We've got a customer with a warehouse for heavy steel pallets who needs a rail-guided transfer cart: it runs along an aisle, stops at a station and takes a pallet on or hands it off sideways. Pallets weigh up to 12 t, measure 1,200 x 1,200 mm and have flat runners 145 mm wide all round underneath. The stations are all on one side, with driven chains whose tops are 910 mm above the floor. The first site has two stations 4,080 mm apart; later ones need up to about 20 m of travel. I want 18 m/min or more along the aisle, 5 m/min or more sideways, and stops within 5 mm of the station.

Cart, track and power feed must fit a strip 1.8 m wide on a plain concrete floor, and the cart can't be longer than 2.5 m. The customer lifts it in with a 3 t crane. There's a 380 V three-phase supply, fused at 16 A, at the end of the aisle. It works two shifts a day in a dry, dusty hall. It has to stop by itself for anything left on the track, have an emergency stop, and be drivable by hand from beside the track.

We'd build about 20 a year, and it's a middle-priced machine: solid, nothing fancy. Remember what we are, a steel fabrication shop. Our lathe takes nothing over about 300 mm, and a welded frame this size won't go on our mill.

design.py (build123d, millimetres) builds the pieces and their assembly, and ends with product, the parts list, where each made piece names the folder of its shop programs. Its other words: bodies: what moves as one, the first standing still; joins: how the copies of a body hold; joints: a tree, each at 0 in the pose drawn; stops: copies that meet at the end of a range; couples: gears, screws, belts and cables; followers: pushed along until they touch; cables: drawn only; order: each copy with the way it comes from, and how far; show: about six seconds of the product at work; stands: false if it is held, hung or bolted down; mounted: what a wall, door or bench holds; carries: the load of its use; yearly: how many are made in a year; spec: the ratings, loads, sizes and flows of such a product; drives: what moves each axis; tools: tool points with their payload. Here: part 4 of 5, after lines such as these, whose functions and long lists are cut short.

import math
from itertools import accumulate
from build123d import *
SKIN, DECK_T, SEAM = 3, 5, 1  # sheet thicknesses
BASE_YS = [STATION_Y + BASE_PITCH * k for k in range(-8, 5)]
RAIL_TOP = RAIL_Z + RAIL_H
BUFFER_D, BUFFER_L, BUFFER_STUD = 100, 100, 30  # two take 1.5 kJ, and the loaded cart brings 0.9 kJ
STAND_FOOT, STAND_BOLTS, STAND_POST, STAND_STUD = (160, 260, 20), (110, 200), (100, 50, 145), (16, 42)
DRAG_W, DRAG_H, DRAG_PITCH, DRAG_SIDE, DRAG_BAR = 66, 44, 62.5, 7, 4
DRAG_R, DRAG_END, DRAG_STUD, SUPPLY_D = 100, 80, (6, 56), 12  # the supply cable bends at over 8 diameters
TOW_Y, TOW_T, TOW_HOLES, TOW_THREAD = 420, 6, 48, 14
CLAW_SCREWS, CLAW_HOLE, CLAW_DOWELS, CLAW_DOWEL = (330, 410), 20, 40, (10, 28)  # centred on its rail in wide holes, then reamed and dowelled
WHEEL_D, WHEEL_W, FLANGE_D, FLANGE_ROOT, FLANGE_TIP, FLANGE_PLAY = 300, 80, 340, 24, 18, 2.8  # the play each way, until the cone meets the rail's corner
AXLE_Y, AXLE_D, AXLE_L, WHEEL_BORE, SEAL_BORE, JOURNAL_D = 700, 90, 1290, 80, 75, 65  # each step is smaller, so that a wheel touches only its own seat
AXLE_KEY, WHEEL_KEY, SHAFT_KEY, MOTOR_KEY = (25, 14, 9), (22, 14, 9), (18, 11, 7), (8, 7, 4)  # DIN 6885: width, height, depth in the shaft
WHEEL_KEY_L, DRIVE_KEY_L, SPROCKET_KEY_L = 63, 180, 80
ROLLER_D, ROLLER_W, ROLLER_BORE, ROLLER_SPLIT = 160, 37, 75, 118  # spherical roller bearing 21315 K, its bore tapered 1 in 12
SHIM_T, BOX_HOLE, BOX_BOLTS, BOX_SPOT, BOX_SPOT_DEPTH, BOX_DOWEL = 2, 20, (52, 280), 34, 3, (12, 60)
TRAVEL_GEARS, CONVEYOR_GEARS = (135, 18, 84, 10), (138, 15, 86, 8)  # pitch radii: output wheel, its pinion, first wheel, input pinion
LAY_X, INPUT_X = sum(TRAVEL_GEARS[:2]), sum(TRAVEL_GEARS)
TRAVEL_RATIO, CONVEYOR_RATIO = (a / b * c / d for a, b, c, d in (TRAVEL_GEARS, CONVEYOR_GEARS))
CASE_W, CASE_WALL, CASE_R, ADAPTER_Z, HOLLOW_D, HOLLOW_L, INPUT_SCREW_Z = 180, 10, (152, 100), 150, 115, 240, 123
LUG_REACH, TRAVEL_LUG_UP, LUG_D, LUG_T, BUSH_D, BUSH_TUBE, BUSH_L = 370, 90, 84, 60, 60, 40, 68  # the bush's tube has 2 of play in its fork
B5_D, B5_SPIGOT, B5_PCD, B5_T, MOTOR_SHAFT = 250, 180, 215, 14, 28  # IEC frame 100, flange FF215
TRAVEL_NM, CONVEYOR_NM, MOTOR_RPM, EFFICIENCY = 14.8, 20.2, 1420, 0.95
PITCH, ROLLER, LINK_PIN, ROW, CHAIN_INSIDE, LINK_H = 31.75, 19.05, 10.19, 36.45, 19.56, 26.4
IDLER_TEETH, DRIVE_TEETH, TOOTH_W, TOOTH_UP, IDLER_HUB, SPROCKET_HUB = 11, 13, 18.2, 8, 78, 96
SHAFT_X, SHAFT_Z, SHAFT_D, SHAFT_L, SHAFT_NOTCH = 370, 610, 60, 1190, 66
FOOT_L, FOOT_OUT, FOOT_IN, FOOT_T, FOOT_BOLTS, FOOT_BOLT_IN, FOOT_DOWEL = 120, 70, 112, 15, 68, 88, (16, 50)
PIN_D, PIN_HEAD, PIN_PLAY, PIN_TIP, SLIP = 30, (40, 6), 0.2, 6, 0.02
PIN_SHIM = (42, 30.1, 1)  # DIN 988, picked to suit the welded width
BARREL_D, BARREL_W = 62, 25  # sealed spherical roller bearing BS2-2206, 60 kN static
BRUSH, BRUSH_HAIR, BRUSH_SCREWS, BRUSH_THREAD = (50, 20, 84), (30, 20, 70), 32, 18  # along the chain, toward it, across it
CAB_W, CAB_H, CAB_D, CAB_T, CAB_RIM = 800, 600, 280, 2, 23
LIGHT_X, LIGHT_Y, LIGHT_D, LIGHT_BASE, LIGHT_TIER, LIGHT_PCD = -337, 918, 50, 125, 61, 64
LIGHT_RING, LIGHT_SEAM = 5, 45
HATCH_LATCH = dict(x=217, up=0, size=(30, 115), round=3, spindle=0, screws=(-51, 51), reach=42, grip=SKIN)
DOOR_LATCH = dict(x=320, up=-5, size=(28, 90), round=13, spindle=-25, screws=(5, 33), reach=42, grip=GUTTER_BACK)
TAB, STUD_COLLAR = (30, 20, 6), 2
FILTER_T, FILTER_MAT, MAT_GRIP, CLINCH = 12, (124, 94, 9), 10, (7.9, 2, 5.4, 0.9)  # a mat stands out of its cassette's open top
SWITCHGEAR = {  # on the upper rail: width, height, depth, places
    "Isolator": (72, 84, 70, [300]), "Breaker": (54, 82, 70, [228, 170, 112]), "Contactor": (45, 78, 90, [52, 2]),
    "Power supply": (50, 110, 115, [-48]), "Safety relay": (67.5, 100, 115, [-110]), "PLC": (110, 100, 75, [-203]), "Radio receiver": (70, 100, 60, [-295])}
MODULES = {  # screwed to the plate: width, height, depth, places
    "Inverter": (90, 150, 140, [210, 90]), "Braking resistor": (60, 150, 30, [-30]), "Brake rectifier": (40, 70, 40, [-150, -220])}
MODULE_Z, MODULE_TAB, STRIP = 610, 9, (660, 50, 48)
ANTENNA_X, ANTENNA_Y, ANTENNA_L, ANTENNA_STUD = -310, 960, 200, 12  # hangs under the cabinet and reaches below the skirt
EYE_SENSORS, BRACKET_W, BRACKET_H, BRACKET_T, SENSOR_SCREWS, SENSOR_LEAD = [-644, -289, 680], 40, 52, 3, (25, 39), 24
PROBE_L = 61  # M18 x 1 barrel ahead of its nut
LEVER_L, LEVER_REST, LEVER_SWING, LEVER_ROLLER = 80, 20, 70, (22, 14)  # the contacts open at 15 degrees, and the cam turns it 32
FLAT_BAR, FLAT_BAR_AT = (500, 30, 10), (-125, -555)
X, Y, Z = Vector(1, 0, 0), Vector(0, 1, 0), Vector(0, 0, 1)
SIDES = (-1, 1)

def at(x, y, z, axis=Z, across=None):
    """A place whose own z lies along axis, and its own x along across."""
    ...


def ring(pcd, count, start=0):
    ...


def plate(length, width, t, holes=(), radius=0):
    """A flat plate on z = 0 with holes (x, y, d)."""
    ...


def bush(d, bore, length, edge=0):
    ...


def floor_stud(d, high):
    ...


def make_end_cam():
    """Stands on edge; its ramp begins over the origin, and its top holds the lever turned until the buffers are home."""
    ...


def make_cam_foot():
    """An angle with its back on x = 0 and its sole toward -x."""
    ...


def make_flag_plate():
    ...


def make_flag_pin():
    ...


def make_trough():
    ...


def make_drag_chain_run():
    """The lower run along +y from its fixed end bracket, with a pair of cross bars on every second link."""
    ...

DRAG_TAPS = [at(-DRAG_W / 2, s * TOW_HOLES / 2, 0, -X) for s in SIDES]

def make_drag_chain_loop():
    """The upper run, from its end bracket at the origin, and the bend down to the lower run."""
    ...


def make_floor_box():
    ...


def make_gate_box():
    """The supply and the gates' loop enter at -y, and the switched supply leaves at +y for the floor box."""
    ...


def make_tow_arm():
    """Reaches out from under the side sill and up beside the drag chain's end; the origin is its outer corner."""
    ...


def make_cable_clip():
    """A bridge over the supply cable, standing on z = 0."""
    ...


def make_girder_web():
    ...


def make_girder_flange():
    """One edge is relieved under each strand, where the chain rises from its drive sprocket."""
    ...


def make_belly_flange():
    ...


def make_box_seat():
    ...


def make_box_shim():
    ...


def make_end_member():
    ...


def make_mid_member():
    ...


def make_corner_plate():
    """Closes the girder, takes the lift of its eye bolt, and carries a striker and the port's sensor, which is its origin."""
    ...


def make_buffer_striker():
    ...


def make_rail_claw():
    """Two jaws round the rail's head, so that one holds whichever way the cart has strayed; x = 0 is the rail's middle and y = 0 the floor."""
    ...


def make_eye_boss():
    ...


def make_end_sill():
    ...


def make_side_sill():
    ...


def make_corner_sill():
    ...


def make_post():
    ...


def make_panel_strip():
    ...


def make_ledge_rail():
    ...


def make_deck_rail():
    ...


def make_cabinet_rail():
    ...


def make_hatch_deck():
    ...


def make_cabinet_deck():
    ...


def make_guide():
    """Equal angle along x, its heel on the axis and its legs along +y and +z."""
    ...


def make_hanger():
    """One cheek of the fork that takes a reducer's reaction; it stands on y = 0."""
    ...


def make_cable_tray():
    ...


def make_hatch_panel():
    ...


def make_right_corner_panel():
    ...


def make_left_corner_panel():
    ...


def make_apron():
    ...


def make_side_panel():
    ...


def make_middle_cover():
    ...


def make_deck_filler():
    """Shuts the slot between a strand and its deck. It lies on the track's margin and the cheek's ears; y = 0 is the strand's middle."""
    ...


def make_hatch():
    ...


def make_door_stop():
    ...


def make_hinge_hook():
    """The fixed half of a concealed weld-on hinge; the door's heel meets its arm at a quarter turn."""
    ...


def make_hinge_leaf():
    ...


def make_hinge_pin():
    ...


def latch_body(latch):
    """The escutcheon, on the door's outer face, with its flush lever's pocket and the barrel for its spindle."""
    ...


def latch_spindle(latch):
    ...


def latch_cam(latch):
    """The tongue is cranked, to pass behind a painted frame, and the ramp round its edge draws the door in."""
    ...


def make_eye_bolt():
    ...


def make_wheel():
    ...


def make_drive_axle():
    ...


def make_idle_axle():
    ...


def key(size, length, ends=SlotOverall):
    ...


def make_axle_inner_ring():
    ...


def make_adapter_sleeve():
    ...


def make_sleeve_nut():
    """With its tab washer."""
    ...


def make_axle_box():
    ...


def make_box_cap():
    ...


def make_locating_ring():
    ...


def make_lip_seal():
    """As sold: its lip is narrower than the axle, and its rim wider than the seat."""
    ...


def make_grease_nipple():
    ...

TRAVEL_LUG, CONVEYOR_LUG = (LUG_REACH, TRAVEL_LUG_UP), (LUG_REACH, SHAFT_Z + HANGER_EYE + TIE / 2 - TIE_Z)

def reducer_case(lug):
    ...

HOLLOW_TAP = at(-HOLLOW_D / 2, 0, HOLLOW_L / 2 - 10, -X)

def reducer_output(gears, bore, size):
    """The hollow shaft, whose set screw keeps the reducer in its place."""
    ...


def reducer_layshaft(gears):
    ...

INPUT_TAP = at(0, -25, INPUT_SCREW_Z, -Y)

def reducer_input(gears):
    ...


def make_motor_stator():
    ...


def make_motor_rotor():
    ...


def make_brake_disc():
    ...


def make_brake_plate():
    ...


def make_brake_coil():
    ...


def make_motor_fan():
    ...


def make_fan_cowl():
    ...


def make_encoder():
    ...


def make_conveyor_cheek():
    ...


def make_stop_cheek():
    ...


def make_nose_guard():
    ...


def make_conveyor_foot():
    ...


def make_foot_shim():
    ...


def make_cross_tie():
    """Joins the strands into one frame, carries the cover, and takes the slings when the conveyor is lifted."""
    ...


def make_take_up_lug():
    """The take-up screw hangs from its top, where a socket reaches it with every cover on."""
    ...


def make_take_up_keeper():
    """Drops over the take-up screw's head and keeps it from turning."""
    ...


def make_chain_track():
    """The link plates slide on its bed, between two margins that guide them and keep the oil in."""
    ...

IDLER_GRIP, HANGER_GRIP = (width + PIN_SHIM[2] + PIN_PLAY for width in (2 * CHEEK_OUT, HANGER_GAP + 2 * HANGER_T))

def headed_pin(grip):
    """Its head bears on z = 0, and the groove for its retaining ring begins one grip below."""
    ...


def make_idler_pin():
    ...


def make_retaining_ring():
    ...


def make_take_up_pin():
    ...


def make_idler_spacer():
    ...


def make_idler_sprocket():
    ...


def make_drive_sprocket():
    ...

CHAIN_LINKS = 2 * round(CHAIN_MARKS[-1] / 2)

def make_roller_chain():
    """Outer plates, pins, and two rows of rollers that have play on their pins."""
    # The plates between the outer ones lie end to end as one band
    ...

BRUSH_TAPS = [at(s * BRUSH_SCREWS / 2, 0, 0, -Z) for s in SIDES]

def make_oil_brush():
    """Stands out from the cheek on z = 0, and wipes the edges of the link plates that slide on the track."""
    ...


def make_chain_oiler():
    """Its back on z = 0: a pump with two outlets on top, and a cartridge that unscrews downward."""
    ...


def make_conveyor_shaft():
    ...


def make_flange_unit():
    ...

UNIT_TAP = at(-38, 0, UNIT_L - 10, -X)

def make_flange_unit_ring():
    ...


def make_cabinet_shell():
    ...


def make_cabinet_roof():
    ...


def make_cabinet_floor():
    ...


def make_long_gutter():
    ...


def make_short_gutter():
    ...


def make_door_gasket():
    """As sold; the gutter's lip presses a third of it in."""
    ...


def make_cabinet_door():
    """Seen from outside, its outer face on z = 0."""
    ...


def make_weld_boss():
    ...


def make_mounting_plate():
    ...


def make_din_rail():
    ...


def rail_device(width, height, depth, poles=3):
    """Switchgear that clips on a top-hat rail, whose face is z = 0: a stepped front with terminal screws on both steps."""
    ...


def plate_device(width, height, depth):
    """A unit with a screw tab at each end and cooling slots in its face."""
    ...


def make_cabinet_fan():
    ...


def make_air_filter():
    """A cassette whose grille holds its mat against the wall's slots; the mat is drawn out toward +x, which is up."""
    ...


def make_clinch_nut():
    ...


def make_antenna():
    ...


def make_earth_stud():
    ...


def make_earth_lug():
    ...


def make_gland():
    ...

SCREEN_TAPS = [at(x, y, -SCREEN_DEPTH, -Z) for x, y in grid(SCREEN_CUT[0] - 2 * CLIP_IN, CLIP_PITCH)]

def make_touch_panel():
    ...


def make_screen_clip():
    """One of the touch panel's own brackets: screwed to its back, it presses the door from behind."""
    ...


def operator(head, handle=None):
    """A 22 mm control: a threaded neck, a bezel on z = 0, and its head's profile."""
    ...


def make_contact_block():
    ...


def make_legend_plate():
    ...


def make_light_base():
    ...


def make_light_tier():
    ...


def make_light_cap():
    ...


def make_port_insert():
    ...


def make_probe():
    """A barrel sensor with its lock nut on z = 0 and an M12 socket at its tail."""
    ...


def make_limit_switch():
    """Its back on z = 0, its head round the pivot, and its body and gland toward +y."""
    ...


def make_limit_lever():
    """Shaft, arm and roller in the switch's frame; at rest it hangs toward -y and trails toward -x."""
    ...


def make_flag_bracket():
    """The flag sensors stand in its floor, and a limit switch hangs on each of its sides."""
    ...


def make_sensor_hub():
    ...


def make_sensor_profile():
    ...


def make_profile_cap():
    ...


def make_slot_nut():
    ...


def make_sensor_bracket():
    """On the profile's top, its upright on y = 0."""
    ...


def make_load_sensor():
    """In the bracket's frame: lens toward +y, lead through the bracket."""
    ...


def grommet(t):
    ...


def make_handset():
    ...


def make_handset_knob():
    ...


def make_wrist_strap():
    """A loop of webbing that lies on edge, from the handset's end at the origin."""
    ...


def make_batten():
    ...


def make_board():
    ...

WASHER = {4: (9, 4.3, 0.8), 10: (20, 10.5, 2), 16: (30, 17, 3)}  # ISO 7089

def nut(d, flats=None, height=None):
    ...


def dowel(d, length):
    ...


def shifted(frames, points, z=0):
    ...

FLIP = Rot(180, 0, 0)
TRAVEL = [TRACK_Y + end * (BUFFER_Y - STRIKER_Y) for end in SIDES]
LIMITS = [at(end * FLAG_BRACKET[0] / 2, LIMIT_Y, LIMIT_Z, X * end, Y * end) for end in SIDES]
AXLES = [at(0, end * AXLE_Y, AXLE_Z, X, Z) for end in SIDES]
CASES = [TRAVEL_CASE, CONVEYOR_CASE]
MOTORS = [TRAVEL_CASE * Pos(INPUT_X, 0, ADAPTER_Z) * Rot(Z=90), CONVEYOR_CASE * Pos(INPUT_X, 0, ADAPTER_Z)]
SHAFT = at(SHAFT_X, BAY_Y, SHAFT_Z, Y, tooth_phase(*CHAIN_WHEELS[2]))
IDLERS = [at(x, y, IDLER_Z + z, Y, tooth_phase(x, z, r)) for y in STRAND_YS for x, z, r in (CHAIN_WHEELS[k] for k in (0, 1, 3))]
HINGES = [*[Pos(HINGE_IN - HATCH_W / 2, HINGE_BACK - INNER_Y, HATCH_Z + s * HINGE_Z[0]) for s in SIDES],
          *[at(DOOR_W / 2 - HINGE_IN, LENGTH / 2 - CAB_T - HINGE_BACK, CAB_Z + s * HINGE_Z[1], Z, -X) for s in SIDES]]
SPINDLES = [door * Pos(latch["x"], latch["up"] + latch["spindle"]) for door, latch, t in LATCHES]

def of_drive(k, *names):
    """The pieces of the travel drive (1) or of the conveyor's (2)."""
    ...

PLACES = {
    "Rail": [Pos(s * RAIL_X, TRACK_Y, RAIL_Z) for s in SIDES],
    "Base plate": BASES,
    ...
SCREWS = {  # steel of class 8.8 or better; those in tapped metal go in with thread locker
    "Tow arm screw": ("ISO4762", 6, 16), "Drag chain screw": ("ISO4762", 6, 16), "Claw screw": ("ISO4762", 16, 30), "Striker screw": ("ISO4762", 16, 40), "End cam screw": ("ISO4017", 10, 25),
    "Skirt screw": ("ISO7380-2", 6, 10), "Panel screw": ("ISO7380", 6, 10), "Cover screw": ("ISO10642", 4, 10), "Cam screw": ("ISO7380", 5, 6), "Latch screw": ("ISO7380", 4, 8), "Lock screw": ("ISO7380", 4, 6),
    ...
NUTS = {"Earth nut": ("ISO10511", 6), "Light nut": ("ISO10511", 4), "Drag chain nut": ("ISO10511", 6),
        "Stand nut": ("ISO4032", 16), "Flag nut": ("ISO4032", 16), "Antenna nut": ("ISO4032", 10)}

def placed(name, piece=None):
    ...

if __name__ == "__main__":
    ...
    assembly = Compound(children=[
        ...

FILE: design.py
        *placed("End cam", make_end_cam()),  # End cam
        *placed("Cam foot", make_cam_foot()),  # Cam foot
        *placed("End cam washer", bush(*WASHER[10])),  # End cam washer
        *placed("End cam screw"),  # End cam screw
        *placed("Flag plate", make_flag_plate()),  # Flag plate
        *placed("Flag pin", make_flag_pin()),  # Flag pin
        *placed("Flag nut"),  # Flag nut
        *placed("Trough", make_trough()),  # Trough
        *placed("Drag chain run", make_drag_chain_run()),  # Drag chain run
        *placed("Drag chain stud", floor_stud(*DRAG_STUD)),  # Drag chain stud
        *placed("Drag chain nut"),  # Drag chain nut
        *placed("Floor box", make_floor_box()),  # Floor box
        *placed("Gate box", make_gate_box()),  # Gate box
        *placed("Drag chain loop", make_drag_chain_loop()),  # Drag chain loop
        *placed("Tow arm", make_tow_arm()),  # Tow arm
        *placed("Tow arm screw"),  # Tow arm screw
        *placed("Drag chain screw"),  # Drag chain screw
        *placed("Girder web", make_girder_web()),  # Girder web
        *placed("Girder flange", make_girder_flange()),  # Girder flange
        *placed("Belly flange", make_belly_flange()),  # Belly flange
        *placed("Box seat", make_box_seat()),  # Box seat
        *placed("End member", make_end_member()),  # End member
        *placed("Mid member", make_mid_member()),  # Mid member
        *placed("Corner plate", make_corner_plate()),  # Corner plate
        *placed("Eye boss", make_eye_boss()),  # Eye boss
        *placed("End sill", make_end_sill()),  # End sill
        *placed("Side sill", make_side_sill()),  # Side sill
        *placed("Corner sill", make_corner_sill()),  # Corner sill
        *placed("Post", make_post()),  # Post
        *placed("Panel strip", make_panel_strip()),  # Panel strip
        *placed("Ledge rail", make_ledge_rail()),  # Ledge rail
        *placed("Deck rail", make_deck_rail()),  # Deck rail
        *placed("Cabinet rail", make_cabinet_rail()),  # Cabinet rail
        *placed("Hatch deck", make_hatch_deck()),  # Hatch deck
        *placed("Cabinet deck", make_cabinet_deck()),  # Cabinet deck
        *placed("Guide", make_guide()),  # Guide
        *placed("Hanger", make_hanger()),  # Hanger
        *placed("Cable clip", make_cable_clip()),  # Cable clip
        *placed("Cable tray", make_cable_tray()),  # Cable tray
        *placed("Rail claw", make_rail_claw()),  # Rail claw
        *placed("Claw washer", bush(*WASHER[16])),  # Claw washer
        *placed("Claw screw"),  # Claw screw
        *placed("Claw dowel", dowel(*CLAW_DOWEL)),  # Claw dowel
        *placed("Buffer striker", make_buffer_striker()),  # Buffer striker
        *placed("Striker screw"),  # Striker screw
        *placed("Hatch panel", make_hatch_panel()),  # Hatch panel
        *placed("Right corner panel", make_right_corner_panel()),  # Right corner panel
        *placed("Left corner panel", make_left_corner_panel()),  # Left corner panel
        *placed("Apron", make_apron()),  # Apron
        *placed("Side panel", make_side_panel()),  # Side panel
        *placed("Skirt screw"),  # Skirt screw
        *placed("Panel screw"),  # Panel screw
        *placed("Middle cover", make_middle_cover()),  # Middle cover
        *placed("Cover screw"),  # Cover screw
        *placed("Deck filler", make_deck_filler()),  # Deck filler
        *placed("Hatch", make_hatch()),  # Hatch
        *placed("Door stop", make_door_stop()),  # Door stop
        *placed("Hinge hook", make_hinge_hook()),  # Hinge hook
        *placed("Hinge leaf", make_hinge_leaf()),  # Hinge leaf
        *placed("Hinge pin", make_hinge_pin()),  # Hinge pin
        *placed("Hatch latch", latch_body(HATCH_LATCH)),  # Hatch latch
        *placed("Hatch latch spindle", latch_spindle(HATCH_LATCH)),  # Hatch latch spindle
        *placed("Hatch cam", latch_cam(HATCH_LATCH)),  # Hatch cam
        *placed("Door lock", latch_body(DOOR_LATCH)),  # Door lock
        *placed("Door lock spindle", latch_spindle(DOOR_LATCH)),  # Door lock spindle
        *placed("Door cam", latch_cam(DOOR_LATCH)),  # Door cam
        *placed("Cam screw"),  # Cam screw
        *placed("Latch screw"),  # Latch screw
        *placed("Lock screw"),  # Lock screw
        *placed("Eye bolt", make_eye_bolt()),  # Eye bolt
        *placed("Drive axle", make_drive_axle()),  # Drive axle
        *placed("Idle axle", make_idle_axle()),  # Idle axle
        *placed("Wheel", make_wheel()),  # Wheel
        *placed("Wheel key", key(WHEEL_KEY, WHEEL_KEY_L)),  # Wheel key
        *placed("Axle key", key(AXLE_KEY, DRIVE_KEY_L)),  # Axle key
        *placed("Axle set screw"),  # Axle set screw
        *placed("Axle box", make_axle_box()),  # Axle box
        *placed("Lip seal", make_lip_seal()),  # Lip seal
        *placed("Axle bearing outer ring", bush(ROLLER_D, ROLLER_SPLIT + 0.06, ROLLER_W, 1)),  # Axle bearing outer ring
        *placed("Axle bearing inner ring", make_axle_inner_ring()),  # Axle bearing inner ring
        *placed("Adapter sleeve", make_adapter_sleeve()),  # Adapter sleeve
        *placed("Sleeve nut", make_sleeve_nut()),  # Sleeve nut
        *placed("Locating ring", make_locating_ring()),  # Locating ring
        *placed("Box cap", make_box_cap()),  # Box cap
        *placed("Cap screw"),  # Cap screw
        *placed("Grease nipple", make_grease_nipple()),  # Grease nipple
        *placed("Box shim", make_box_shim()),  # Box shim
        *placed("Box washer", bush(*WASHER[16])),  # Box washer
        *placed("Box bolt"),  # Box bolt
        *placed("Box dowel", dowel(*BOX_DOWEL)),  # Box dowel
        *placed("Reducer case", reducer_case(TRAVEL_LUG)),  # Reducer case
        *placed("Travel reducer output", reducer_output(TRAVEL_GEARS, AXLE_D, AXLE_KEY)),  # Travel reducer output
        *placed("Reducer layshaft", reducer_layshaft(TRAVEL_GEARS)),  # Reducer layshaft
        *placed("Reducer input", reducer_input(TRAVEL_GEARS)),  # Reducer input
        *placed("Conveyor reducer case", reducer_case(CONVEYOR_LUG)),  # Conveyor reducer case
        *placed("Conveyor reducer output", reducer_output(CONVEYOR_GEARS, SHAFT_D, SHAFT_KEY)),  # Conveyor reducer output
        *placed("Conveyor reducer layshaft", reducer_layshaft(CONVEYOR_GEARS)),  # Conveyor reducer layshaft
        *placed("Conveyor reducer input", reducer_input(CONVEYOR_GEARS)),  # Conveyor reducer input
        *placed("Input set screw"),  # Input set screw
        *placed("Torque bush", bush(BUSH_D + 0.3, BUSH_TUBE + 0.04, LUG_T)),  # Torque bush
        *placed("Torque bush tube", bush(BUSH_TUBE, PIN_D + 0.1, BUSH_L, 1)),  # Torque bush tube
        *placed("Motor stator", make_motor_stator()),  # Motor stator
        *placed("Motor rotor", make_motor_rotor()),  # Motor rotor
        *placed("Brake disc", make_brake_disc()),  # Brake disc
        *placed("Brake pressure plate", make_brake_plate()),  # Brake pressure plate
        *placed("Brake coil", make_brake_coil()),  # Brake coil
        *placed("Motor fan", make_motor_fan()),  # Motor fan
        *placed("Fan cowl", make_fan_cowl()),  # Fan cowl
        *placed("Encoder", make_encoder()),  # Encoder
        *placed("Conveyor motor stator", make_motor_stator()),  # Conveyor motor stator
        *placed("Conveyor motor rotor", make_motor_rotor()),  # Conveyor motor rotor
        *placed("Conveyor brake disc", make_brake_disc()),  # Conveyor brake disc
        *placed("Conveyor brake pressure plate", make_brake_plate()),  # Conveyor brake pressure plate
        *placed("Conveyor brake coil", make_brake_coil()),  # Conveyor brake coil
        *placed("Conveyor motor fan", make_motor_fan()),  # Conveyor motor fan
        *placed("Conveyor fan cowl", make_fan_cowl()),  # Conveyor fan cowl
        *placed("Conveyor encoder", make_encoder()),  # Conveyor encoder
        *placed("Motor bolt"),  # Motor bolt
        *placed("Hanger pin", headed_pin(HANGER_GRIP)),  # Hanger pin
        *placed("Pin shim", bush(*PIN_SHIM)),  # Pin shim
        *placed("Retaining ring", make_retaining_ring()),  # Retaining ring
        *placed("Conveyor cheek", make_conveyor_cheek()),  # Conveyor cheek
        *placed("Stop cheek", make_stop_cheek()),  # Stop cheek
        *placed("Nose guard", make_nose_guard()),  # Nose guard
        *placed("Cross tie", make_cross_tie()),  # Cross tie
        *placed("Conveyor hanger", make_hanger()),  # Conveyor hanger
        *placed("Conveyor foot", make_conveyor_foot()),  # Conveyor foot
        *placed("Foot shim", make_foot_shim()),  # Foot shim
        *placed("Foot dowel", dowel(*FOOT_DOWEL)),  # Foot dowel
        *placed("Foot bolt"),  # Foot bolt
        *placed("Take-up lug", make_take_up_lug()),  # Take-up lug
        *placed("Take-up screw"),  # Take-up screw
        *placed("Take-up keeper", make_take_up_keeper()),  # Take-up keeper
        *placed("Keeper screw"),  # Keeper screw
        *placed("Take-up pin", make_take_up_pin()),  # Take-up pin
        *placed("Chain track", make_chain_track()),  # Chain track
        *placed("Track screw"),  # Track screw
        *placed("Oil brush", make_oil_brush()),  # Oil brush
        *placed("Brush screw"),  # Brush screw
        *placed("Chain oiler", make_chain_oiler()),  # Chain oiler
        *placed("Oiler screw"),  # Oiler screw
        *placed("Idler pin", make_idler_pin()),  # Idler pin
        *placed("Idler sprocket", make_idler_sprocket()),  # Idler sprocket
        *placed("Idler bearing outer ring", bush(BARREL_D, 45.06, BARREL_W, 0.5)),  # Idler bearing outer ring
        *placed("Idler bearing inner ring", bush(45, PIN_D, BARREL_W, 0.5)),  # Idler bearing inner ring
        *placed("Idler spacer", make_idler_spacer()),  # Idler spacer
        *placed("Roller chain", make_roller_chain()),  # Roller chain
        *placed("Conveyor shaft", make_conveyor_shaft()),  # Conveyor shaft
        *placed("Drive sprocket", make_drive_sprocket()),  # Drive sprocket
        *placed("Sprocket key", key(SHAFT_KEY, SPROCKET_KEY_L, Rectangle)),  # Sprocket key
        *placed("Shaft key", key(SHAFT_KEY, DRIVE_KEY_L)),  # Shaft key
        *placed("Sprocket set screw"),  # Sprocket set screw
        *placed("Shaft set screw"),  # Shaft set screw
        *placed("Flange unit", make_flange_unit()),  # Flange unit
        *placed("Flange unit ring", make_flange_unit_ring()),  # Flange unit ring
        *placed("Flange unit screw"),  # Flange unit screw
        *placed("Cabinet shell", make_cabinet_shell()),  # Cabinet shell
        *placed("Cabinet roof", make_cabinet_roof()),  # Cabinet roof
        *placed("Cabinet floor", make_cabinet_floor()),  # Cabinet floor
        *placed("Long gutter", make_long_gutter()),  # Long gutter
        *placed("Short gutter", make_short_gutter()),  # Short gutter
        *placed("Cabinet door", make_cabinet_door()),  # Cabinet door
        *placed("Door gasket", make_door_gasket()),  # Door gasket
        *placed("Weld boss", make_weld_boss()),  # Weld boss
        *placed("Cabinet bolt"),  # Cabinet bolt
        *placed("Mounting plate", make_mounting_plate()),  # Mounting plate
        *placed("Plate screw"),  # Plate screw
        *placed("DIN rail", make_din_rail()),  # DIN rail
        *placed("DIN rail screw"),  # DIN rail screw
        *placed("Terminal strip", rail_device(*STRIP, poles=40)),  # Terminal strip
        *placed("Isolator", rail_device(*SWITCHGEAR["Isolator"][:3])),  # Isolator
        *placed("Breaker", rail_device(*SWITCHGEAR["Breaker"][:3])),  # Breaker
        *placed("Contactor", rail_device(*SWITCHGEAR["Contactor"][:3])),  # Contactor
        *placed("Power supply", rail_device(*SWITCHGEAR["Power supply"][:3])),  # Power supply
        *placed("Safety relay", rail_device(*SWITCHGEAR["Safety relay"][:3])),  # Safety relay
        *placed("PLC", rail_device(*SWITCHGEAR["PLC"][:3])),  # PLC
        *placed("Radio receiver", rail_device(*SWITCHGEAR["Radio receiver"][:3])),  # Radio receiver
        *placed("Inverter", plate_device(*MODULES["Inverter"][:3])),  # Inverter
        *placed("Braking resistor", plate_device(*MODULES["Braking resistor"][:3])),  # Braking resistor
        *placed("Brake rectifier", plate_device(*MODULES["Brake rectifier"][:3])),  # Brake rectifier
        *placed("Module screw"),  # Module screw
        *placed("Air filter", make_air_filter()),  # Air filter
        *placed("Filter mat", plate(*FILTER_MAT)),  # Filter mat
        *placed("Cabinet fan", make_cabinet_fan()),  # Cabinet fan
        *placed("Fan washer", bush(*WASHER[4])),  # Fan washer
        *placed("Fan screw"),  # Fan screw
        *placed("Filter screw"),  # Filter screw
        *placed("Filter nut", make_clinch_nut()),  # Filter nut
        *placed("Antenna", make_antenna()),  # Antenna
        *placed("Antenna nut"),  # Antenna nut
        *placed("Earth stud", make_earth_stud()),  # Earth stud
        *placed("Earth lug", make_earth_lug()),  # Earth lug
        *placed("Earth nut"),  # Earth nut
        *placed("Roof grommet", grommet(CAB_T)),  # Roof grommet
        *placed("Gland", make_gland()),  # Gland
        *placed("Gland nut", nut(20, 26, 6)),  # Gland nut
        *placed("Touch panel", make_touch_panel()),  # Touch panel
        *placed("Touch screen", plate(155, 89, 1)),  # Touch screen
        *placed("Screen clip", make_screen_clip()),  # Screen clip
        *placed("Screen screw"),  # Screen screw
        *placed("Legend plate", make_legend_plate()),  # Legend plate
        *placed("Key switch", operator([(0, 8)], (2.5, 22, 24))),  # Key switch
        *placed("Pilot lamp", operator([(13, 8), (12, 15), (7, 18), (0, 18)])),  # Pilot lamp
        *placed("Push button", operator([(14.5, 13), (11.5, 13), (11.5, 15), (0, 15)])),  # Push button
        *placed("Stop button", operator([(10, 8), (10, 18), (19, 18), (19, 27), (14, 32), (0, 33)])),  # Stop button
        *placed("Contact block", make_contact_block()),  # Contact block
        *placed("Light base", make_light_base()),  # Light base
        *placed("Green light", make_light_tier()),  # Green light
        *placed("Amber light", make_light_tier()),  # Amber light
        *placed("Red light", make_light_tier()),  # Red light
        *placed("Light cap", make_light_cap()),  # Light cap
        *placed("Light ring", bush(LIGHT_D, LIGHT_D - 2, LIGHT_RING)),  # Light ring
        *placed("Light screw"),  # Light screw
        *placed("Light nut"),  # Light nut
        *placed("Port insert", make_port_insert()),  # Port insert
        *placed("Insert screw"),  # Insert screw
        *placed("Obstacle sensor", make_probe()),  # Obstacle sensor
        *placed("Flag bracket", make_flag_bracket()),  # Flag bracket
        *placed("Flag bracket screw"),  # Flag bracket screw
        *placed("Flag sensor", make_probe()),  # Flag sensor
        *placed("Limit switch", make_limit_switch()),  # Limit switch
        *placed("Limit lever", make_limit_lever()),  # Limit lever
        *placed("Limit screw"),  # Limit screw
        *placed("Sensor nut", nut(18, 24, 4)),  # Sensor nut
        *placed("Sensor hub", make_sensor_hub()),  # Sensor hub
        *placed("Hub screw"),  # Hub screw
        *placed("Sensor profile", make_sensor_profile()),  # Sensor profile
        *placed("Profile cap", make_profile_cap()),  # Profile cap
        *placed("Profile screw"),  # Profile screw
        *placed("Slot nut", make_slot_nut()),  # Slot nut
        *placed("Sensor bracket", make_sensor_bracket()),  # Sensor bracket
        *placed("Bracket screw"),  # Bracket screw
        *placed("Load sensor", make_load_sensor()),  # Load sensor
        *placed("Sensor screw"),  # Sensor screw
        *placed("Grommet", grommet(DECK_T)),  # Grommet
        *placed("Handset", make_handset()),  # Handset
        *placed("Handset knob", make_handset_knob()),  # Handset knob
        *placed("Wrist strap", make_wrist_strap()),  # Wrist strap
        *placed("Flat bar", plate(*FLAT_BAR)),  # Flat bar
        *placed("Batten", make_batten()),  # Batten
        *placed("Board", make_board()),  # Board
    ])


# ================================================================ product
def named(*names):
    """All copies of the pieces named; (name, 1, 3) picks some."""
    picks = [(n, *range(1, len(PLACES[n]) + 1)) if isinstance(n, str) else n for n in names]
    return [f"{name}-{k}" for name, *numbers in picks for k in numbers]


def made(material, finish, *names, **more):
    return {n: {"folder": n.lower().replace(" ", "_").replace("-", "_"), "material": material, "finish": finish, **more} for n in names}


def bought(what, finish, material="steel C45", **more):
    return {"bought": what, "finish": finish, "material": material, **more}


def thread(d, pitch, place, length, male=False):
    return {"male": male, "d": d, "pitch": pitch, "from": list(place.position), "to": list((place * Pos(Z=-length)).position)}


S235, S355, DC01, DX51D, C45, FREE = "mild steel S235", "structural steel S355", "steel DC01", "galvanised steel DX51D", "steel C45", "free-cutting steel 11SMnPb30"
YELLOW, GREY, BLACK, BLUE, ZINC, STEEL, DARK = "#f7a600 paint", "#b4bdc2 paint", "#1e1f22 paint", "#2f5f9e paint", "zinc steel", "steel", "blackened steel"
REDUCERS = [f"shaft-mounted helical gearbox reducer {ratio:.0f}:1, 3000 N m, bore {bore}, with lip seals and torque arm" for ratio, bore in ((TRAVEL_RATIO, AXLE_D), (CONVEYOR_RATIO, SHAFT_D))]
BRAKE_MOTORS = [f"brake motor, IEC 100 B5, 380 V {kw} kW {MOTOR_RPM} rpm, {brake} N m spring brake, 1024-line safety encoder" for kw, brake in ((2.2, 7), (3, 14))]
BUSH = "bonded rubber bush 30 x 60 x 60, tube 68"
AXLE_BEARING = "spherical roller bearing 21315 K, 75x160x37, with its taper clamp, adapter sleeve H315"
IDLER_BEARING = "sealed spherical roller bearing BS2-2206, 30x62x25"
FLANGE_UNIT = "flange bearing unit UCF212, sealed"
DRAG_CHAIN = f"drag chain 35 x 52, pitch {DRAG_PITCH}, R{DRAG_R}, with end brackets and strain relief"
LIMIT_SWITCH = "safety limit switch EN 50041 with roller lever 80 and return spring, two positive-opening contacts, 24 V"
REMOTE = "safety radio remote handset, 8 buttons and stop"
STACK_LIGHT = "stack light, 50 mm, three tiers with buzzer, 24 V 6 W"
PANEL = "touch panel, 7 inch, 24 V 6 W"
HINGE = "concealed weld-on hinge, 90 degrees"
PROBE_THREAD = [thread(18, 1, Location(), PROBE_L, True)]
NECK = [thread(22, 1, Location(), 16, True)]


def drive_pieces(k, stator_grams, rotor_grams):
    gear, motor = REDUCERS[k - 1], BRAKE_MOTORS[k - 1]
    pieces = {
        "Reducer case": bought(gear, BLUE, "cast iron", grams=62000, threads=[thread(12, 1.75, Pos(INPUT_X + x, y, ADAPTER_Z), 18) for x, y in ring(B5_PCD, 4, 45)]),
        "Reducer layshaft": bought(gear, STEEL, grams=6500),
        "Reducer input": bought(gear, STEEL, grams=950, threads=[thread(6, 1, INPUT_TAP, 11)]),
        "Motor stator": bought(motor, BLUE, "cast iron", grams=stator_grams),
        "Motor rotor": bought(motor, STEEL, grams=rotor_grams),
        "Brake disc": bought(motor, "#5a4632 plastic", grams=600),
        "Brake pressure plate": bought(motor, STEEL, grams=1400),
        "Brake coil": bought(motor, ZINC, grams=4600),
        "Motor fan": bought(motor, "black plastic", "PP", grams=150),
        "Fan cowl": bought(motor, BLUE, DC01, grams=900),
        "Encoder": bought(motor, BLACK, "aluminium A380", grams=300),
    }
    return dict(zip(of_drive(k, *pieces), pieces.values()))


PIECES = {
    **made(S355, YELLOW, "Girder web", "Girder flange", "Belly flange", "Box seat", "End member", "Mid member", "Corner plate", "Eye boss", "Hanger"),
    **made(S235, YELLOW, "End sill", "Side sill", "Corner sill", "Post", "Panel strip", "Ledge rail", "Deck rail", "Cabinet rail", "Hatch deck", "Cabinet deck", "Guide", "Cable tray", "Middle cover", "Deck filler"),
    **made(DC01, YELLOW, "Hatch panel", "Right corner panel", "Left corner panel", "Apron", "Side panel", "Hatch"),
    **made(DC01, GREY, "Cabinet shell", "Cabinet roof", "Cabinet floor", "Long gutter", "Short gutter", "Cabinet door"),
    **made(S235, GREY, "Weld boss", "Door stop"),
    **made(DX51D, ZINC, "Mounting plate", "Trough", "Box shim", "Foot shim"),
    **made(S355, BLACK, "Conveyor cheek", "Stop cheek", "Conveyor foot", "Rail claw", "Buffer striker", "Sensor bracket"),
    **made(S355, BLACK, "Conveyor hanger", folder="hanger"),
    **made(S235, BLACK, "Cross tie", "Nose guard", "Take-up lug", "Take-up keeper", "Tow arm", "Flag bracket"),
    **made(S355, "#77736b paint", "Base plate", "Rail cleat", "Rail packer", "Flag plate", "Buffer foot", "Buffer post", "End cam"),
    **made(S235, "#77736b paint", "Cam foot"),
    **made(S235, STEEL, "Locating ring"),
    **made(C45, DARK, "Flag pin"),
    **made(FREE, DARK, "Idler spacer"),
    **made("alloy steel 42CrMo4", STEEL, "Wheel"),
    **made("cast steel", BLACK, "Axle box"),
    **made(C45, STEEL, "Drive axle", "Idle axle", "Conveyor shaft"),
    **made(C45, DARK, "Box cap"),
    **made("alloy steel 42CrMo4", DARK, "Idler pin", "Take-up pin"),
    **made("wear steel 450 HB", STEEL, "Chain track"),
    **made("acetal (POM)", "#1b1b1d plastic", "Port insert"),
    **made("aluminium 6063-T6", "aluminium", "Sensor profile"),
    "Flat bar": bought("aluminium flat bar 30 x 10", "aluminium", "aluminium 6063-T6", prop=True),
    "Batten": bought("sawn timber 40 x 95", "teak", "pine", prop=True),
    "Board": bought("sawn timber 40 x 190", "pine", "pine", prop=True),
    **{name: {"bought": f"{standard} M{d}x{length}"} for name, (standard, d, length) in SCREWS.items()},
    **{name: {"bought": f"{standard} M{d}"} for name, (standard, d) in NUTS.items()},
    "Skirt screw": bought("flanged button head screw M6 x 10, ISO 7380-2", DARK, "bolt steel 23MnB4", threads=[thread(6, 1, Location(), 10, True)]),
    "Panel screw": {"bought": "ISO7380 M6x10", "finish": YELLOW},
    "Cover screw": {"bought": "ISO10642 M4x10", "finish": YELLOW},
    **{name: {"bought": f"ISO7089 M{d}"} for name, d in (("Box washer", 16), ("Claw washer", 16), ("End cam washer", 10), ("Fan washer", 4))},
    "Filter nut": {"bought": "CLINCH M4"},
    **{name: {"bought": f"ISO2338 {d}x{length}"} for name, (d, length) in (("Box dowel", BOX_DOWEL), ("Foot dowel", FOOT_DOWEL), ("Claw dowel", CLAW_DOWEL))},
    "Hanger pin": bought("headed pin 30 x 100 with ring groove", ZINC),
    "Pin shim": bought("shim washer DIN 988, 30 x 42 x 1", STEEL),
    "Retaining ring": bought("retaining ring DIN 471, 30 x 1.5", DARK, "spring steel", flexible=True),
    "Rail": bought("light rail 12 kg/m, GB/T 11264, 7.5 m", "#5d4d44 paint", grams=91500),
    "Anchor": bought("levelling stud M16 with nut, bonded in the floor", DARK, S235),
    **{name: bought(f"threaded stud M{d}, bonded in the floor", ZINC, threads=[thread(d, pitch, Pos(Z=high), high, True)])
       for name, (d, high), pitch in (("Stand stud", STAND_STUD, 2), ("Drag chain stud", DRAG_STUD, 1))},
    "Buffer": bought("cellular polyurethane crane buffer 100 x 100 with M12 stud", "black rubber", "rubber", grams=600, threads=[thread(12, 1.75, Location(), BUFFER_STUD, True)]),
    "Drag chain run": bought(DRAG_CHAIN, "#a9adb0 plastic", "PA6-GF30", grams=9000),
    "Drag chain loop": bought(DRAG_CHAIN, "#a9adb0 plastic", "PA6-GF30", grams=1000, threads=[thread(6, 1, tap, TOW_THREAD) for tap in DRAG_TAPS]),
    "Cable clip": bought("weld-on cable clip 13", YELLOW, DC01),
    "Floor box": bought("floor junction box with isolator, three 16 A fuses and earth bar, 380 V, IP65", GREY, "aluminium A380", grams=900),
    "Gate box": bought("gate control box, 380 V, two monitored 18 A safety contactors, safety relay with 3 s lock release, 24 V supply, IP65", "#b4bdc2 plastic", "PC-ABS V0", grams=4500),
    "Hinge hook": bought(HINGE, ZINC, S235),
    "Hinge leaf": bought("leaf of a " + HINGE, ZINC, S235),
    "Hinge pin": bought("headed hinge pin 5 x 40", ZINC),
    **{name: bought(what, "chrome", "zinc", threads=[thread(4, 0.7, at(0, y, 0, -Z), 5.8) for y in latch["screws"]])
       for name, what, latch in (("Hatch latch", "flush quarter-turn latch with detent", HATCH_LATCH), ("Door lock", "cabinet quarter-turn lock with detent", DOOR_LATCH))},
    **{name: bought(what, "chrome", "zinc", threads=[thread(5, 0.8, at(0, 0, -latch["grip"] - 3, -Z), 9.5)])
       for name, what, latch in (("Hatch latch spindle", "flush quarter-turn latch with detent", HATCH_LATCH), ("Door lock spindle", "cabinet quarter-turn lock with detent", DOOR_LATCH))},
    "Hatch cam": bought("latch tongue 42, 8 mm square", ZINC, S235),
    "Door cam": bought("latch tongue 42, 8 mm square", ZINC, S235),
    "Eye bolt": bought("eye bolt DIN 580 M20", ZINC, threads=[thread(20, 2.5, Location(), 30, True)]),
    "Wheel key": bought("parallel key DIN 6885 A 22x14x63", STEEL),
    "Axle key": bought("parallel key DIN 6885 A 25x14x180", STEEL),
    "Sprocket key": bought("parallel key DIN 6885 B 18x11x80", STEEL),
    "Shaft key": bought("parallel key DIN 6885 A 18x11x180", STEEL),
    "Lip seal": bought("radial lip seal 75x100x10", "black rubber", "rubber NBR", grams=50),
    "Axle bearing outer ring": bought(AXLE_BEARING, STEEL, "bearing steel 100Cr6", grams=2200),
    "Axle bearing inner ring": bought(AXLE_BEARING, STEEL, "bearing steel 100Cr6", grams=1350),
    "Adapter sleeve": bought(AXLE_BEARING, STEEL, grams=660),
    "Sleeve nut": bought(AXLE_BEARING, STEEL, grams=390),
    "Grease nipple": bought("grease nipple DIN 71412 C M8x1, 90 degrees", ZINC, threads=[thread(8, 1, Location(), 8, True)]),
    **drive_pieces(1, 24000, 9000),
    **drive_pieces(2, 27000, 10000),
    "Travel reducer output": bought(REDUCERS[0], STEEL, grams=23000, threads=[thread(8, 1.25, HOLLOW_TAP, (HOLLOW_D - AXLE_D) / 2)]),
    "Conveyor reducer output": bought(REDUCERS[1], STEEL, grams=30000, threads=[thread(8, 1.25, HOLLOW_TAP, (HOLLOW_D - SHAFT_D) / 2)]),
    "Torque bush": bought(BUSH, "black rubber", "rubber NR"),
    "Torque bush tube": bought(BUSH, ZINC, S235),
    "Idler sprocket": bought(f"sprocket 20B-2, {IDLER_TEETH} teeth, hardened, bored 62 N7", DARK),
    "Drive sprocket": bought(f"sprocket 20B-2, {DRIVE_TEETH} teeth, hardened, bored 60 H7 and keyed", DARK, threads=[thread(8, 1.25, at(SPROCKET_HUB / 2, 0, 0, X), 13.5)]),
    "Idler bearing outer ring": bought(IDLER_BEARING, STEEL, "bearing steel 100Cr6", grams=220),
    "Idler bearing inner ring": bought(IDLER_BEARING, STEEL, "bearing steel 100Cr6", grams=120),
    "Roller chain": bought(f"roller chain 20B-2 with straight side plates, 170 kN, {CHAIN_LINKS} links", DARK, grams=round(8 * CHAIN_LINKS * PITCH, -2)),
    "Oil brush": bought("chain oil brush, 70 wide, with push-in port for 4 mm tube", "black plastic", "PA6", grams=110, threads=[thread(6, 1, tap, BRUSH_THREAD) for tap in BRUSH_TAPS]),
    "Chain oiler": bought("chain oiler, two metered outlets, 400 cm3 cartridge, 24 V 5 W", "#3a3d40 plastic", "PA6-GF30", grams=1100),
    "Flange unit": bought(FLANGE_UNIT, "#2f6b4a paint", "cast iron", grams=3200),
    "Flange unit ring": bought(FLANGE_UNIT, STEEL, "bearing steel 100Cr6", grams=1000, threads=[thread(8, 1.25, UNIT_TAP, 8)]),
    "DIN rail": bought("top-hat rail 35 x 7.5", ZINC, DX51D),
    "Terminal strip": bought("terminal strip with earth terminals, 500 V 32 A, DIN rail clip", "#8d9194 plastic", "PA6 V0", grams=1100),
    "Isolator": bought("main isolator with phase monitor, 3-pole 380 V 25 A, DIN rail clip", "#d9d9d4 plastic", "PA6 V0", grams=350),
    "Breaker": bought("circuit breaker, 3-pole 380 V C10 A, DIN rail clip", "#e6e6e1 plastic", "PA6 V0", grams=360),
    "Contactor": bought("safety contactor 380 V 18 A, coil 24 V, DIN rail clip", "#3a3d40 plastic", "PA6 V0", grams=480),
    "Power supply": bought("power supply 380 V to 24 V 5 A 120 W, DIN rail clip", "aluminium", "aluminium 5052-H32", grams=650),
    "Safety relay": bought("programmable safety relay 24 V, PL e, 24 inputs, 8 outputs, with safe speed and direction monitor, DIN rail clip", "#f0d21c plastic", "PA6 V0", grams=450),
    "PLC": bought("PLC 24 V, 14 inputs, 10 outputs, 2 counters, Ethernet, DIN rail clip", "#4b5660 plastic", "PC-ABS V0", grams=450),
    "Radio receiver": bought("safety radio remote receiver and wireless terminal 24 V 3 W, DIN rail clip", "#d9541e plastic", "PC-ABS V0", grams=300),
    "Inverter": bought("vector inverter 380 V 3 kW, 7.2 A, 11 A peak, with safe torque off", "#2b2e31 plastic", "PC-ABS V0", grams=1600),
    "Braking resistor": bought("braking resistor 200 ohm 300 W with thermal switch", "aluminium", "aluminium 6063-T6", grams=600),
    "Brake rectifier": bought("brake rectifier with relay, 380 V to 170 V 1 A", "black plastic", "PA6 V0", grams=120),
    "Door gasket": bought("self-adhesive closed-cell foam gasket 12 x 6", "black rubber", "foam"),
    "Air filter": bought("slide-in filter cassette 120 x 120, IP54", "#55595c plastic", "ABS V0"),
    "Filter mat": bought("washable filter mat G3, 124 x 94 x 9", "#e6e6e1 plastic", "foam"),
    "Antenna": bought("whip antenna 433 MHz with M10 stud and coaxial lead", "black rubber", "brass C360", grams=60, threads=[thread(10, 1.5, Location(), ANTENNA_STUD, True)]),
    "Cabinet fan": bought("axial fan 120 x 38, 24 V 7 W, 170 m3/h", BLACK, "aluminium A380", grams=400),
    "Earth stud": bought("earth stud M6 x 10 with collar, weld-on", "copper", S235, threads=[thread(6, 1, Pos(Z=12), 12 - STUD_COLLAR, True)]),
    "Earth lug": bought("toothed ring lug M6 for 4 to 6 mm2", ZINC, "copper"),
    "Roof grommet": bought("grommet 6 x 12 for 2 mm sheet", "black rubber", "rubber EPDM"),
    "Gland": bought("cable gland M20 x 1.5", "#55595c plastic", "PA6", threads=[thread(20, 1.5, Location(), 10, True)]),
    "Gland nut": bought("gland lock nut M20 x 1.5", "#55595c plastic", "PA6", threads=[thread(20, 1.5, Pos(Z=6), 6)]),

    "Touch panel": bought(PANEL, "#5c636b plastic", "PC-ABS", grams=700, threads=[thread(4, 0.7, tap, 10) for tap in SCREEN_TAPS]),
    "Touch screen": bought(PANEL, "#4f7890 plastic", "glass", grams=60),
    "Screen clip": bought("clamping bracket of the touch panel", ZINC, DC01),
    "Legend plate": bought("legend plate for 22 mm controls", "black plastic", "ABS"),
    "Key switch": bought("key switch 22 mm, 24 V", DARK, "zinc", grams=45, threads=NECK),
    "Pilot lamp": bought("pilot lamp 22 mm, 24 V", "#19c23a plastic", "PC", threads=NECK),
    "Push button": bought("push button 22 mm, 24 V", "black plastic", "PA6", threads=NECK),
    "Stop button": bought("emergency stop button 22 mm, latching, two channels 24 V", "#c8231c plastic", "PA6", threads=NECK),
    "Contact block": bought("contact block with ring nut, 24 V 3 A", "#3a3d40 plastic", "PA6 V0", grams=35, threads=[thread(22, 1, Location(), 15)]),
    "Light base": bought(STACK_LIGHT, "#e4e2dc plastic", "ABS", grams=140),
    "Green light": bought(STACK_LIGHT, "#0d6b2f plastic", "PC", grams=45),
    "Amber light": bought(STACK_LIGHT, "#e8730c plastic", "PC", grams=45),
    "Red light": bought(STACK_LIGHT, "#e3201b plastic", "PC", grams=45),
    "Light cap": bought(STACK_LIGHT, "#e4e2dc plastic", "ABS", grams=10),
    "Light ring": bought(STACK_LIGHT, "#e4e2dc plastic", "ABS", grams=2),
    "Obstacle sensor": bought("ultrasonic safety sensor M18, PL d, two switched wide fields taught to 0.6 and 0.2 m, 24 V", "black plastic", "PBT-GF30", grams=60, threads=PROBE_THREAD),
    "Limit switch": bought(LIMIT_SWITCH, "#b5281e plastic", "zinc", grams=350),
    "Limit lever": bought(LIMIT_SWITCH, STEEL, grams=90),
    "Flag sensor": bought("inductive sensor M18, 20 mm, not flush, 24 V", "chrome", "brass C360", grams=70, threads=PROBE_THREAD),
    "Sensor nut": bought("sensor lock nut M18 x 1", "chrome", "brass C360", threads=[thread(18, 1, Pos(Z=4), 4)]),
    "Sensor hub": bought("sensor distributor, 10 keyed M12 sockets, 24 V", "#e0a916 plastic", "PBT-GF30", grams=250),
    "Profile cap": bought("end cap 40 x 40 for slot 8 profile", "black plastic", "PA6"),
    "Slot nut": bought("slot nut 8, M5", ZINC, S235, threads=[thread(5, 0.8, Location(), 6)]),
    "Load sensor": bought("photoelectric sensor, 24 V", "#26201f plastic", "ABS", grams=35, threads=[thread(4, 0.7, at(s * SENSOR_SCREWS[0] / 2, BRACKET_T, SENSOR_SCREWS[1], -Y), 10) for s in SIDES]),
    "Grommet": bought("grommet 6 x 12 for 5 mm sheet", "black rubber", "rubber EPDM"),
    "Handset": bought(REMOTE, "#d8402a plastic", "PA6-GF30", grams=260),
    "Handset knob": bought(REMOTE, "black plastic", "PA6", grams=10),
    "Wrist strap": bought(REMOTE, "black rubber", "fabric", grams=10),
}

# ---------------------------------------------------------------- bodies and joints
EARTH_PIECES = ("Earth stud", "Earth lug", "Earth nut")
TRACK = named("Rail", "Base plate", "Anchor", "Rail packer", "Rail cleat", "Buffer foot", "Stand stud", "Stand nut", "Buffer post", "Buffer", "End cam", "Cam foot", "End cam washer", "End cam screw",
              "Flag plate", "Flag pin", "Flag nut", "Trough", "Drag chain run", "Drag chain stud", "Drag chain nut", "Floor box", "Gate box", *[(name, 4, 5) for name in EARTH_PIECES])
DRIVES = ("travel", "conveyor")
LIMIT_NAMES = ("near limit switch", "far limit switch")
IDLER_NAMES = [f"{strand} {role}" for strand in ("near", "far") for role in ("stop idler", "station idler", "take-up idler")]


def wheelset(k):
    pair = (2 * k + 1, 2 * k + 2)
    return named(*[(name, *pair) for name in ("Wheel", "Wheel key", "Axle bearing inner ring", "Adapter sleeve", "Sleeve nut")])


MOVING = {
    "drive axle": named("Drive axle", "Axle key", "Axle set screw", "Travel reducer output") + wheelset(0),
    "idle axle": named("Idle axle") + wheelset(1),
    "conveyor shaft": named("Conveyor shaft", "Drive sprocket", "Sprocket key", "Shaft key", "Sprocket set screw", "Shaft set screw", "Flange unit ring", "Conveyor reducer output"),
    **{f"{drive} layshaft": named(*of_drive(k, "Reducer layshaft")) for k, drive in enumerate(DRIVES, 1)},
    **{f"{drive} rotor": named(*of_drive(k, "Motor rotor", "Reducer input", "Brake disc", "Motor fan"), ("Input set screw", k)) for k, drive in enumerate(DRIVES, 1)},
    **{name: named(("Idler sprocket", k), ("Idler bearing outer ring", 2 * k - 1, 2 * k)) for k, name in enumerate(IDLER_NAMES, 1)},
    **{name: named(("Limit lever", k)) for k, name in enumerate(LIMIT_NAMES, 1)},
    "hatch": named("Hatch", "Hatch latch", ("Hinge leaf", 1, 2), "Latch screw"),
    "hatch cam": named("Hatch latch spindle", "Hatch cam", ("Cam screw", 1)),
    "door": named("Cabinet door", "Door gasket", "Door lock", ("Hinge leaf", 3, 4), "Lock screw", "Touch panel", "Touch screen", "Screen clip", "Screen screw", "Legend plate", "Key switch", "Pilot lamp", "Push button", "Stop button", "Contact block",
                  *[(name, 2) for name in EARTH_PIECES]),
    "door cam": named("Door lock spindle", "Door cam", ("Cam screw", 2)),
}
BODIES = {"track": TRACK, "cart": [c for c in named(*PLACES) if not any(c in body for body in (TRACK, *MOVING.values()))], **MOVING}


def hinge(name, moves, place, on="cart", **more):
    return {"name": name, "type": "hinge", "on": on, "moves": moves, "at": list(place.position), "axis": list(place.z_axis.direction), **more}


JOINTS = [
    {"name": "travel", "type": "slide", "on": "track", "moves": "cart", "at": [0, 0, RAIL_TOP], "axis": [0, 1, 0], "range": TRAVEL},
    hinge("drive axle", "drive axle", AXLES[0]),
    hinge("idle axle", "idle axle", AXLES[1]),
    hinge("conveyor", "conveyor shaft", SHAFT),
    *[hinge(f"{drive} layshaft", f"{drive} layshaft", place) for drive, place in zip(DRIVES, shifted(CASES, [(LAY_X, 0)]))],
    *[hinge(f"{drive} rotor", f"{drive} rotor", place) for drive, place in zip(DRIVES, MOTORS)],
    *[hinge(name, name, place) for name, place in zip(IDLER_NAMES, IDLERS)],
    *[hinge(name, name, place * FLIP, range=[0, LEVER_SWING]) for name, place in zip(LIMIT_NAMES, LIMITS)],
    hinge("hatch", "hatch", HINGES[0] * FLIP, range=[0, 90], after={"hatch latch": 90}),
    hinge("hatch latch", "hatch cam", SPINDLES[0] * FLIP, "hatch", range=[0, 90], holds_by=named("Hatch latch", "Hatch latch spindle")),
    hinge("door", "door", HINGES[2] * FLIP, range=[0, 90], after={"door lock": 90}),
    hinge("door lock", "door cam", SPINDLES[1] * FLIP, "door", range=[0, 90], holds_by=named("Door lock", "Door lock spindle")),
]
STOPS = [
    {"joint": "travel", "at": TRAVEL[0], "between": ["Buffer striker-1", "Buffer-1"]},
    {"joint": "travel", "at": TRAVEL[1], "between": ["Buffer striker-3", "Buffer-3"]},
    {"joint": "hatch", "at": 0, "between": ["Hatch-1", "Door stop-1"]},
    {"joint": "hatch", "at": 90, "between": ["Hatch-1", "Hinge hook-1"]},
    {"joint": "door", "at": 0, "between": ["Cabinet door-1", "Door stop-2"]},
    {"joint": "door", "at": 90, "between": ["Cabinet door-1", "Hinge hook-3"]},
]
ROLLING = -360 / (math.pi * WHEEL_D)  # degrees about +x for each mm toward +y
COUPLES = [
    {"follows": "drive axle", "drive": "travel", "ratio": ROLLING, "between": ["Wheel-1", "Rail-1"], "friction": True},
    {"follows": "idle axle", "drive": "travel", "ratio": ROLLING, "between": ["Wheel-3", "Rail-1"], "friction": True},
    {"follows": "travel layshaft", "drive": "drive axle", "ratio": -TRAVEL_GEARS[0] / TRAVEL_GEARS[1], "between": named("Reducer layshaft", "Travel reducer output"), "unit": True},
    {"follows": "conveyor layshaft", "drive": "conveyor", "ratio": CONVEYOR_GEARS[0] / CONVEYOR_GEARS[1], "between": named("Conveyor reducer layshaft", "Conveyor reducer output"), "unit": True},
    *[{"follows": f"{drive} rotor", "drive": f"{drive} layshaft", "ratio": -gears[2] / gears[3], "between": named(*of_drive(k, "Reducer input", "Reducer layshaft")), "unit": True}
      for k, (drive, gears) in enumerate(zip(DRIVES, (TRAVEL_GEARS, CONVEYOR_GEARS)), 1)],
    *[{"follows": name, "drive": "conveyor", "between": named(("Idler sprocket", k + 1), ("Drive sprocket", k // 3 + 1)), "belt": f"Roller chain-{k // 3 + 1}", "crossed": "take-up" in name}
      for k, name in enumerate(IDLER_NAMES)],
]
FOLLOWERS = [{"joint": name, "between": named(("Limit lever", k), ("End cam", k)), "toward": -1} for k, name in enumerate(LIMIT_NAMES, 1)]


def joined(how, first, second):
    """Joins the copies in turn; the shorter list's copies each take an equal share of the longer one."""
    a, b = named(first), named(second)
    count = max(len(a), len(b))
    return [[a[k * len(a) // count], b[k * len(b) // count], how] for k in range(count)]


JOINS = [  # welds are MIG fillets and stitches, TIG on the cabinet and the hinges
    *joined("weld", "Anchor", "Base plate"), *joined("weld", "Rail packer", "Base plate"), *joined("weld", "Rail cleat", "Base plate"),
    *joined("weld", ("Rail cleat", len(BASE_YS), 3 * len(BASE_YS)), "Rail"),  # one cleat at its middle keeps each rail from creeping
    *joined("weld", "Buffer post", "Buffer foot"), *joined("weld", "Flag nut", "Flag plate"), *joined("weld", "Cable clip", ("Belly flange", 2)),
    *joined("weld", ("Earth stud", 3), ("End member", 2)), *joined("weld", ("Earth stud", 4, 5), ("Base plate", 1, len(BASE_YS) + 1)),
    *joined("weld", "Girder web", "Girder flange"), *joined("weld", "Girder web", "Belly flange"),
    *joined("weld", ("Box seat", 1, 3, 2, 4), ("Girder web", 1, 4)), *joined("weld", ("Box seat", 1, 3, 2, 4), ("Girder web", 2, 3)),
    *[join for member in ("End member", "Mid member") for web in (2, 3) for join in joined("weld", member, ("Girder web", web))],
    *joined("weld", ("Corner plate", 1, 3, 2, 4), ("Girder web", 1, 4)), *joined("weld", ("Corner plate", 1, 3, 2, 4), ("Girder web", 2, 3)),
    *joined("weld", ("Corner plate", 1, 3, 2, 4), "Girder flange"), *joined("weld", "Eye boss", "Corner plate"),
    *joined("weld", "Corner sill", "Corner plate"), *joined("weld", "Corner sill", "End sill"), *joined("weld", ("Corner sill", 1, 3, 2, 4), "Side sill"),
    *joined("weld", ("Post", 1, 3, 2, 4), "Side sill"), *joined("weld", ("Post", 1, 3, 2, 4), "Girder flange"), *joined("weld", ("Post", 5, 6, 7, 8), "End sill"),
    *joined("weld", ("Post", 1, 3, 2, 4), "Ledge rail"), *joined("weld", ("Post", 1, 2, 3, 4), "Deck rail"), *joined("weld", ("Post", 7, 8), "Cabinet rail"), *joined("weld", "Panel strip", ("Post", 1, 2, 3, 4)),
    *[join for deck, k in (("Hatch deck", 1), ("Cabinet deck", 2)) for part in (("Deck rail", k), ("Guide", k), ("Corner plate", 2 * k - 1, 2 * k), ("Post", 2 * k + 3, 2 * k + 4)) for join in joined("weld", deck, part)],
    *joined("weld", "Hanger", ("Mid member", 1)), *[join for k in (1, 2) for join in joined("weld", "Cable tray", ("Mid member", k))],
    *joined("weld", ("Hinge hook", 1, 2), "Hatch panel"), *joined("weld", ("Hinge leaf", 1, 2), "Hatch"), *joined("weld", ("Door stop", 1), "Hatch panel"),
    *joined("weld", ("Hinge hook", 3, 4), "Cabinet shell"), *joined("weld", ("Hinge leaf", 3, 4), "Cabinet door"), *joined("weld", ("Door stop", 2), "Cabinet shell"),
    *joined("weld", "Cabinet roof", "Cabinet shell"), *joined("weld", "Cabinet floor", "Cabinet shell"), *joined("weld", "Weld boss", "Cabinet shell"),
    *joined("weld", "Long gutter", "Cabinet shell"), *joined("weld", "Short gutter", "Cabinet shell"), *joined("weld", ("Long gutter", 1), "Cabinet floor"), *joined("weld", ("Long gutter", 2), "Cabinet roof"),
    *[join for k in (1, 2) for join in joined("weld", "Short gutter", ("Long gutter", k))],
    *joined("weld", ("Earth stud", 1), "Cabinet shell"), *joined("weld", ("Earth stud", 2), "Cabinet door"),
    *[join for part in ("Conveyor foot", "Nose guard") for cheeks in ("Conveyor cheek", "Stop cheek") for join in joined("weld", part, cheeks)],
    *joined("weld", ("Take-up lug", 1, 4), "Conveyor cheek"), *joined("weld", ("Take-up lug", 2, 3), "Stop cheek"),
    *[join for k in (1, 2) for join in joined("weld", "Cross tie", ("Stop cheek", k))], *joined("weld", "Conveyor hanger", ("Cross tie", 2)),
    # Each wheel is pressed home against its shoulder, and the two shoulders set the gauge
    *joined("press", ("Wheel", 1, 2), "Drive axle"), *joined("press", ("Wheel", 3, 4), "Idle axle"),
    *joined("clamp", ("Adapter sleeve", 1, 2), "Drive axle"), *joined("clamp", ("Adapter sleeve", 3, 4), "Idle axle"),
    *joined("press", "Lip seal", "Axle box"), *joined("press", "Box dowel", "Axle box"), *joined("press", "Foot dowel", "Girder flange"), *joined("press", "Claw dowel", "Rail claw"),
    *joined("press", "Filter nut", "Cabinet shell"), *joined("rests", "Filter mat", "Air filter"), *joined("press", "Profile cap", "Sensor profile"),
    *joined("press", "Idler bearing outer ring", "Idler sprocket"), *joined("press", ("Torque bush", 1), "Reducer case"), *joined("press", ("Torque bush", 2), "Conveyor reducer case"),
    *joined("glue", "Torque bush", "Torque bush tube"), *joined("snap", ("Retaining ring", 1, 2, 3, 4), "Idler pin"), *joined("snap", ("Retaining ring", 5, 6), "Hanger pin"),
    *joined("snap", "Grommet", "Hatch deck"), *joined("snap", "Roof grommet", "Cabinet roof"),
    *joined("clamp", "Terminal strip", ("DIN rail", 1)), *[join for name in SWITCHGEAR for join in joined("clamp", name, ("DIN rail", 2))],
    *joined("glue", "Touch screen", "Touch panel"), *joined("glue", "Door gasket", "Cabinet door"), *joined("press", "Hinge pin", "Hinge hook"),
    *joined("rests", "Handset", "Cabinet deck"), *joined("rests", "Flat bar", "Middle cover"), *joined("rests", "Batten", ("Guide", 1)),
    *joined("rests", "Board", ("Guide", 1)), *joined("rests", "Board", ("Sensor bracket", 3)),
]


# ---------------------------------------------------------------- order of assembly
def put(way, travel, *names):
    return {"put": named(*names), "from": list(way), "travel": travel}


def first(*names):
    return {"put": named(*names)}


def built(name, steps, way, travel):
    """Steps done aside, and the way in for what they make."""
    return [{"group": name, "steps": steps}, {"put": [f"@{name}"], "from": list(way), "travel": travel}]


def along(travel, *names):
    """Copies that come in along their own axis, those that point the same way in one step."""
    steps = {}
    for copy in named(*names):
        name, number = copy.rsplit("-", 1)
        way = tuple(round(v, 4) + 0 for v in PLACES[name][int(number) - 1].z_axis.direction * math.copysign(1, travel))
        steps.setdefault(way, []).append(copy)
    return [{"put": copies, "from": list(way), "travel": abs(travel)} for way, copies in steps.items()]


def by_path(moves, *names):
    return {"put": named(*names), "path": [list(move) for move in moves]}


def numbers(name, k, each):
    return (name, *range((k - 1) * each + 1, k * each + 1))


MOTOR_PARTS = ("Motor stator", "Motor rotor", "Brake disc", "Brake pressure plate", "Brake coil", "Motor fan", "Fan cowl", "Encoder")


def reducer(k):
    return [*of_drive(k, "Reducer case", "Reducer layshaft", "Reducer input"), ("Travel reducer output", "Conveyor reducer output")[k - 1]]
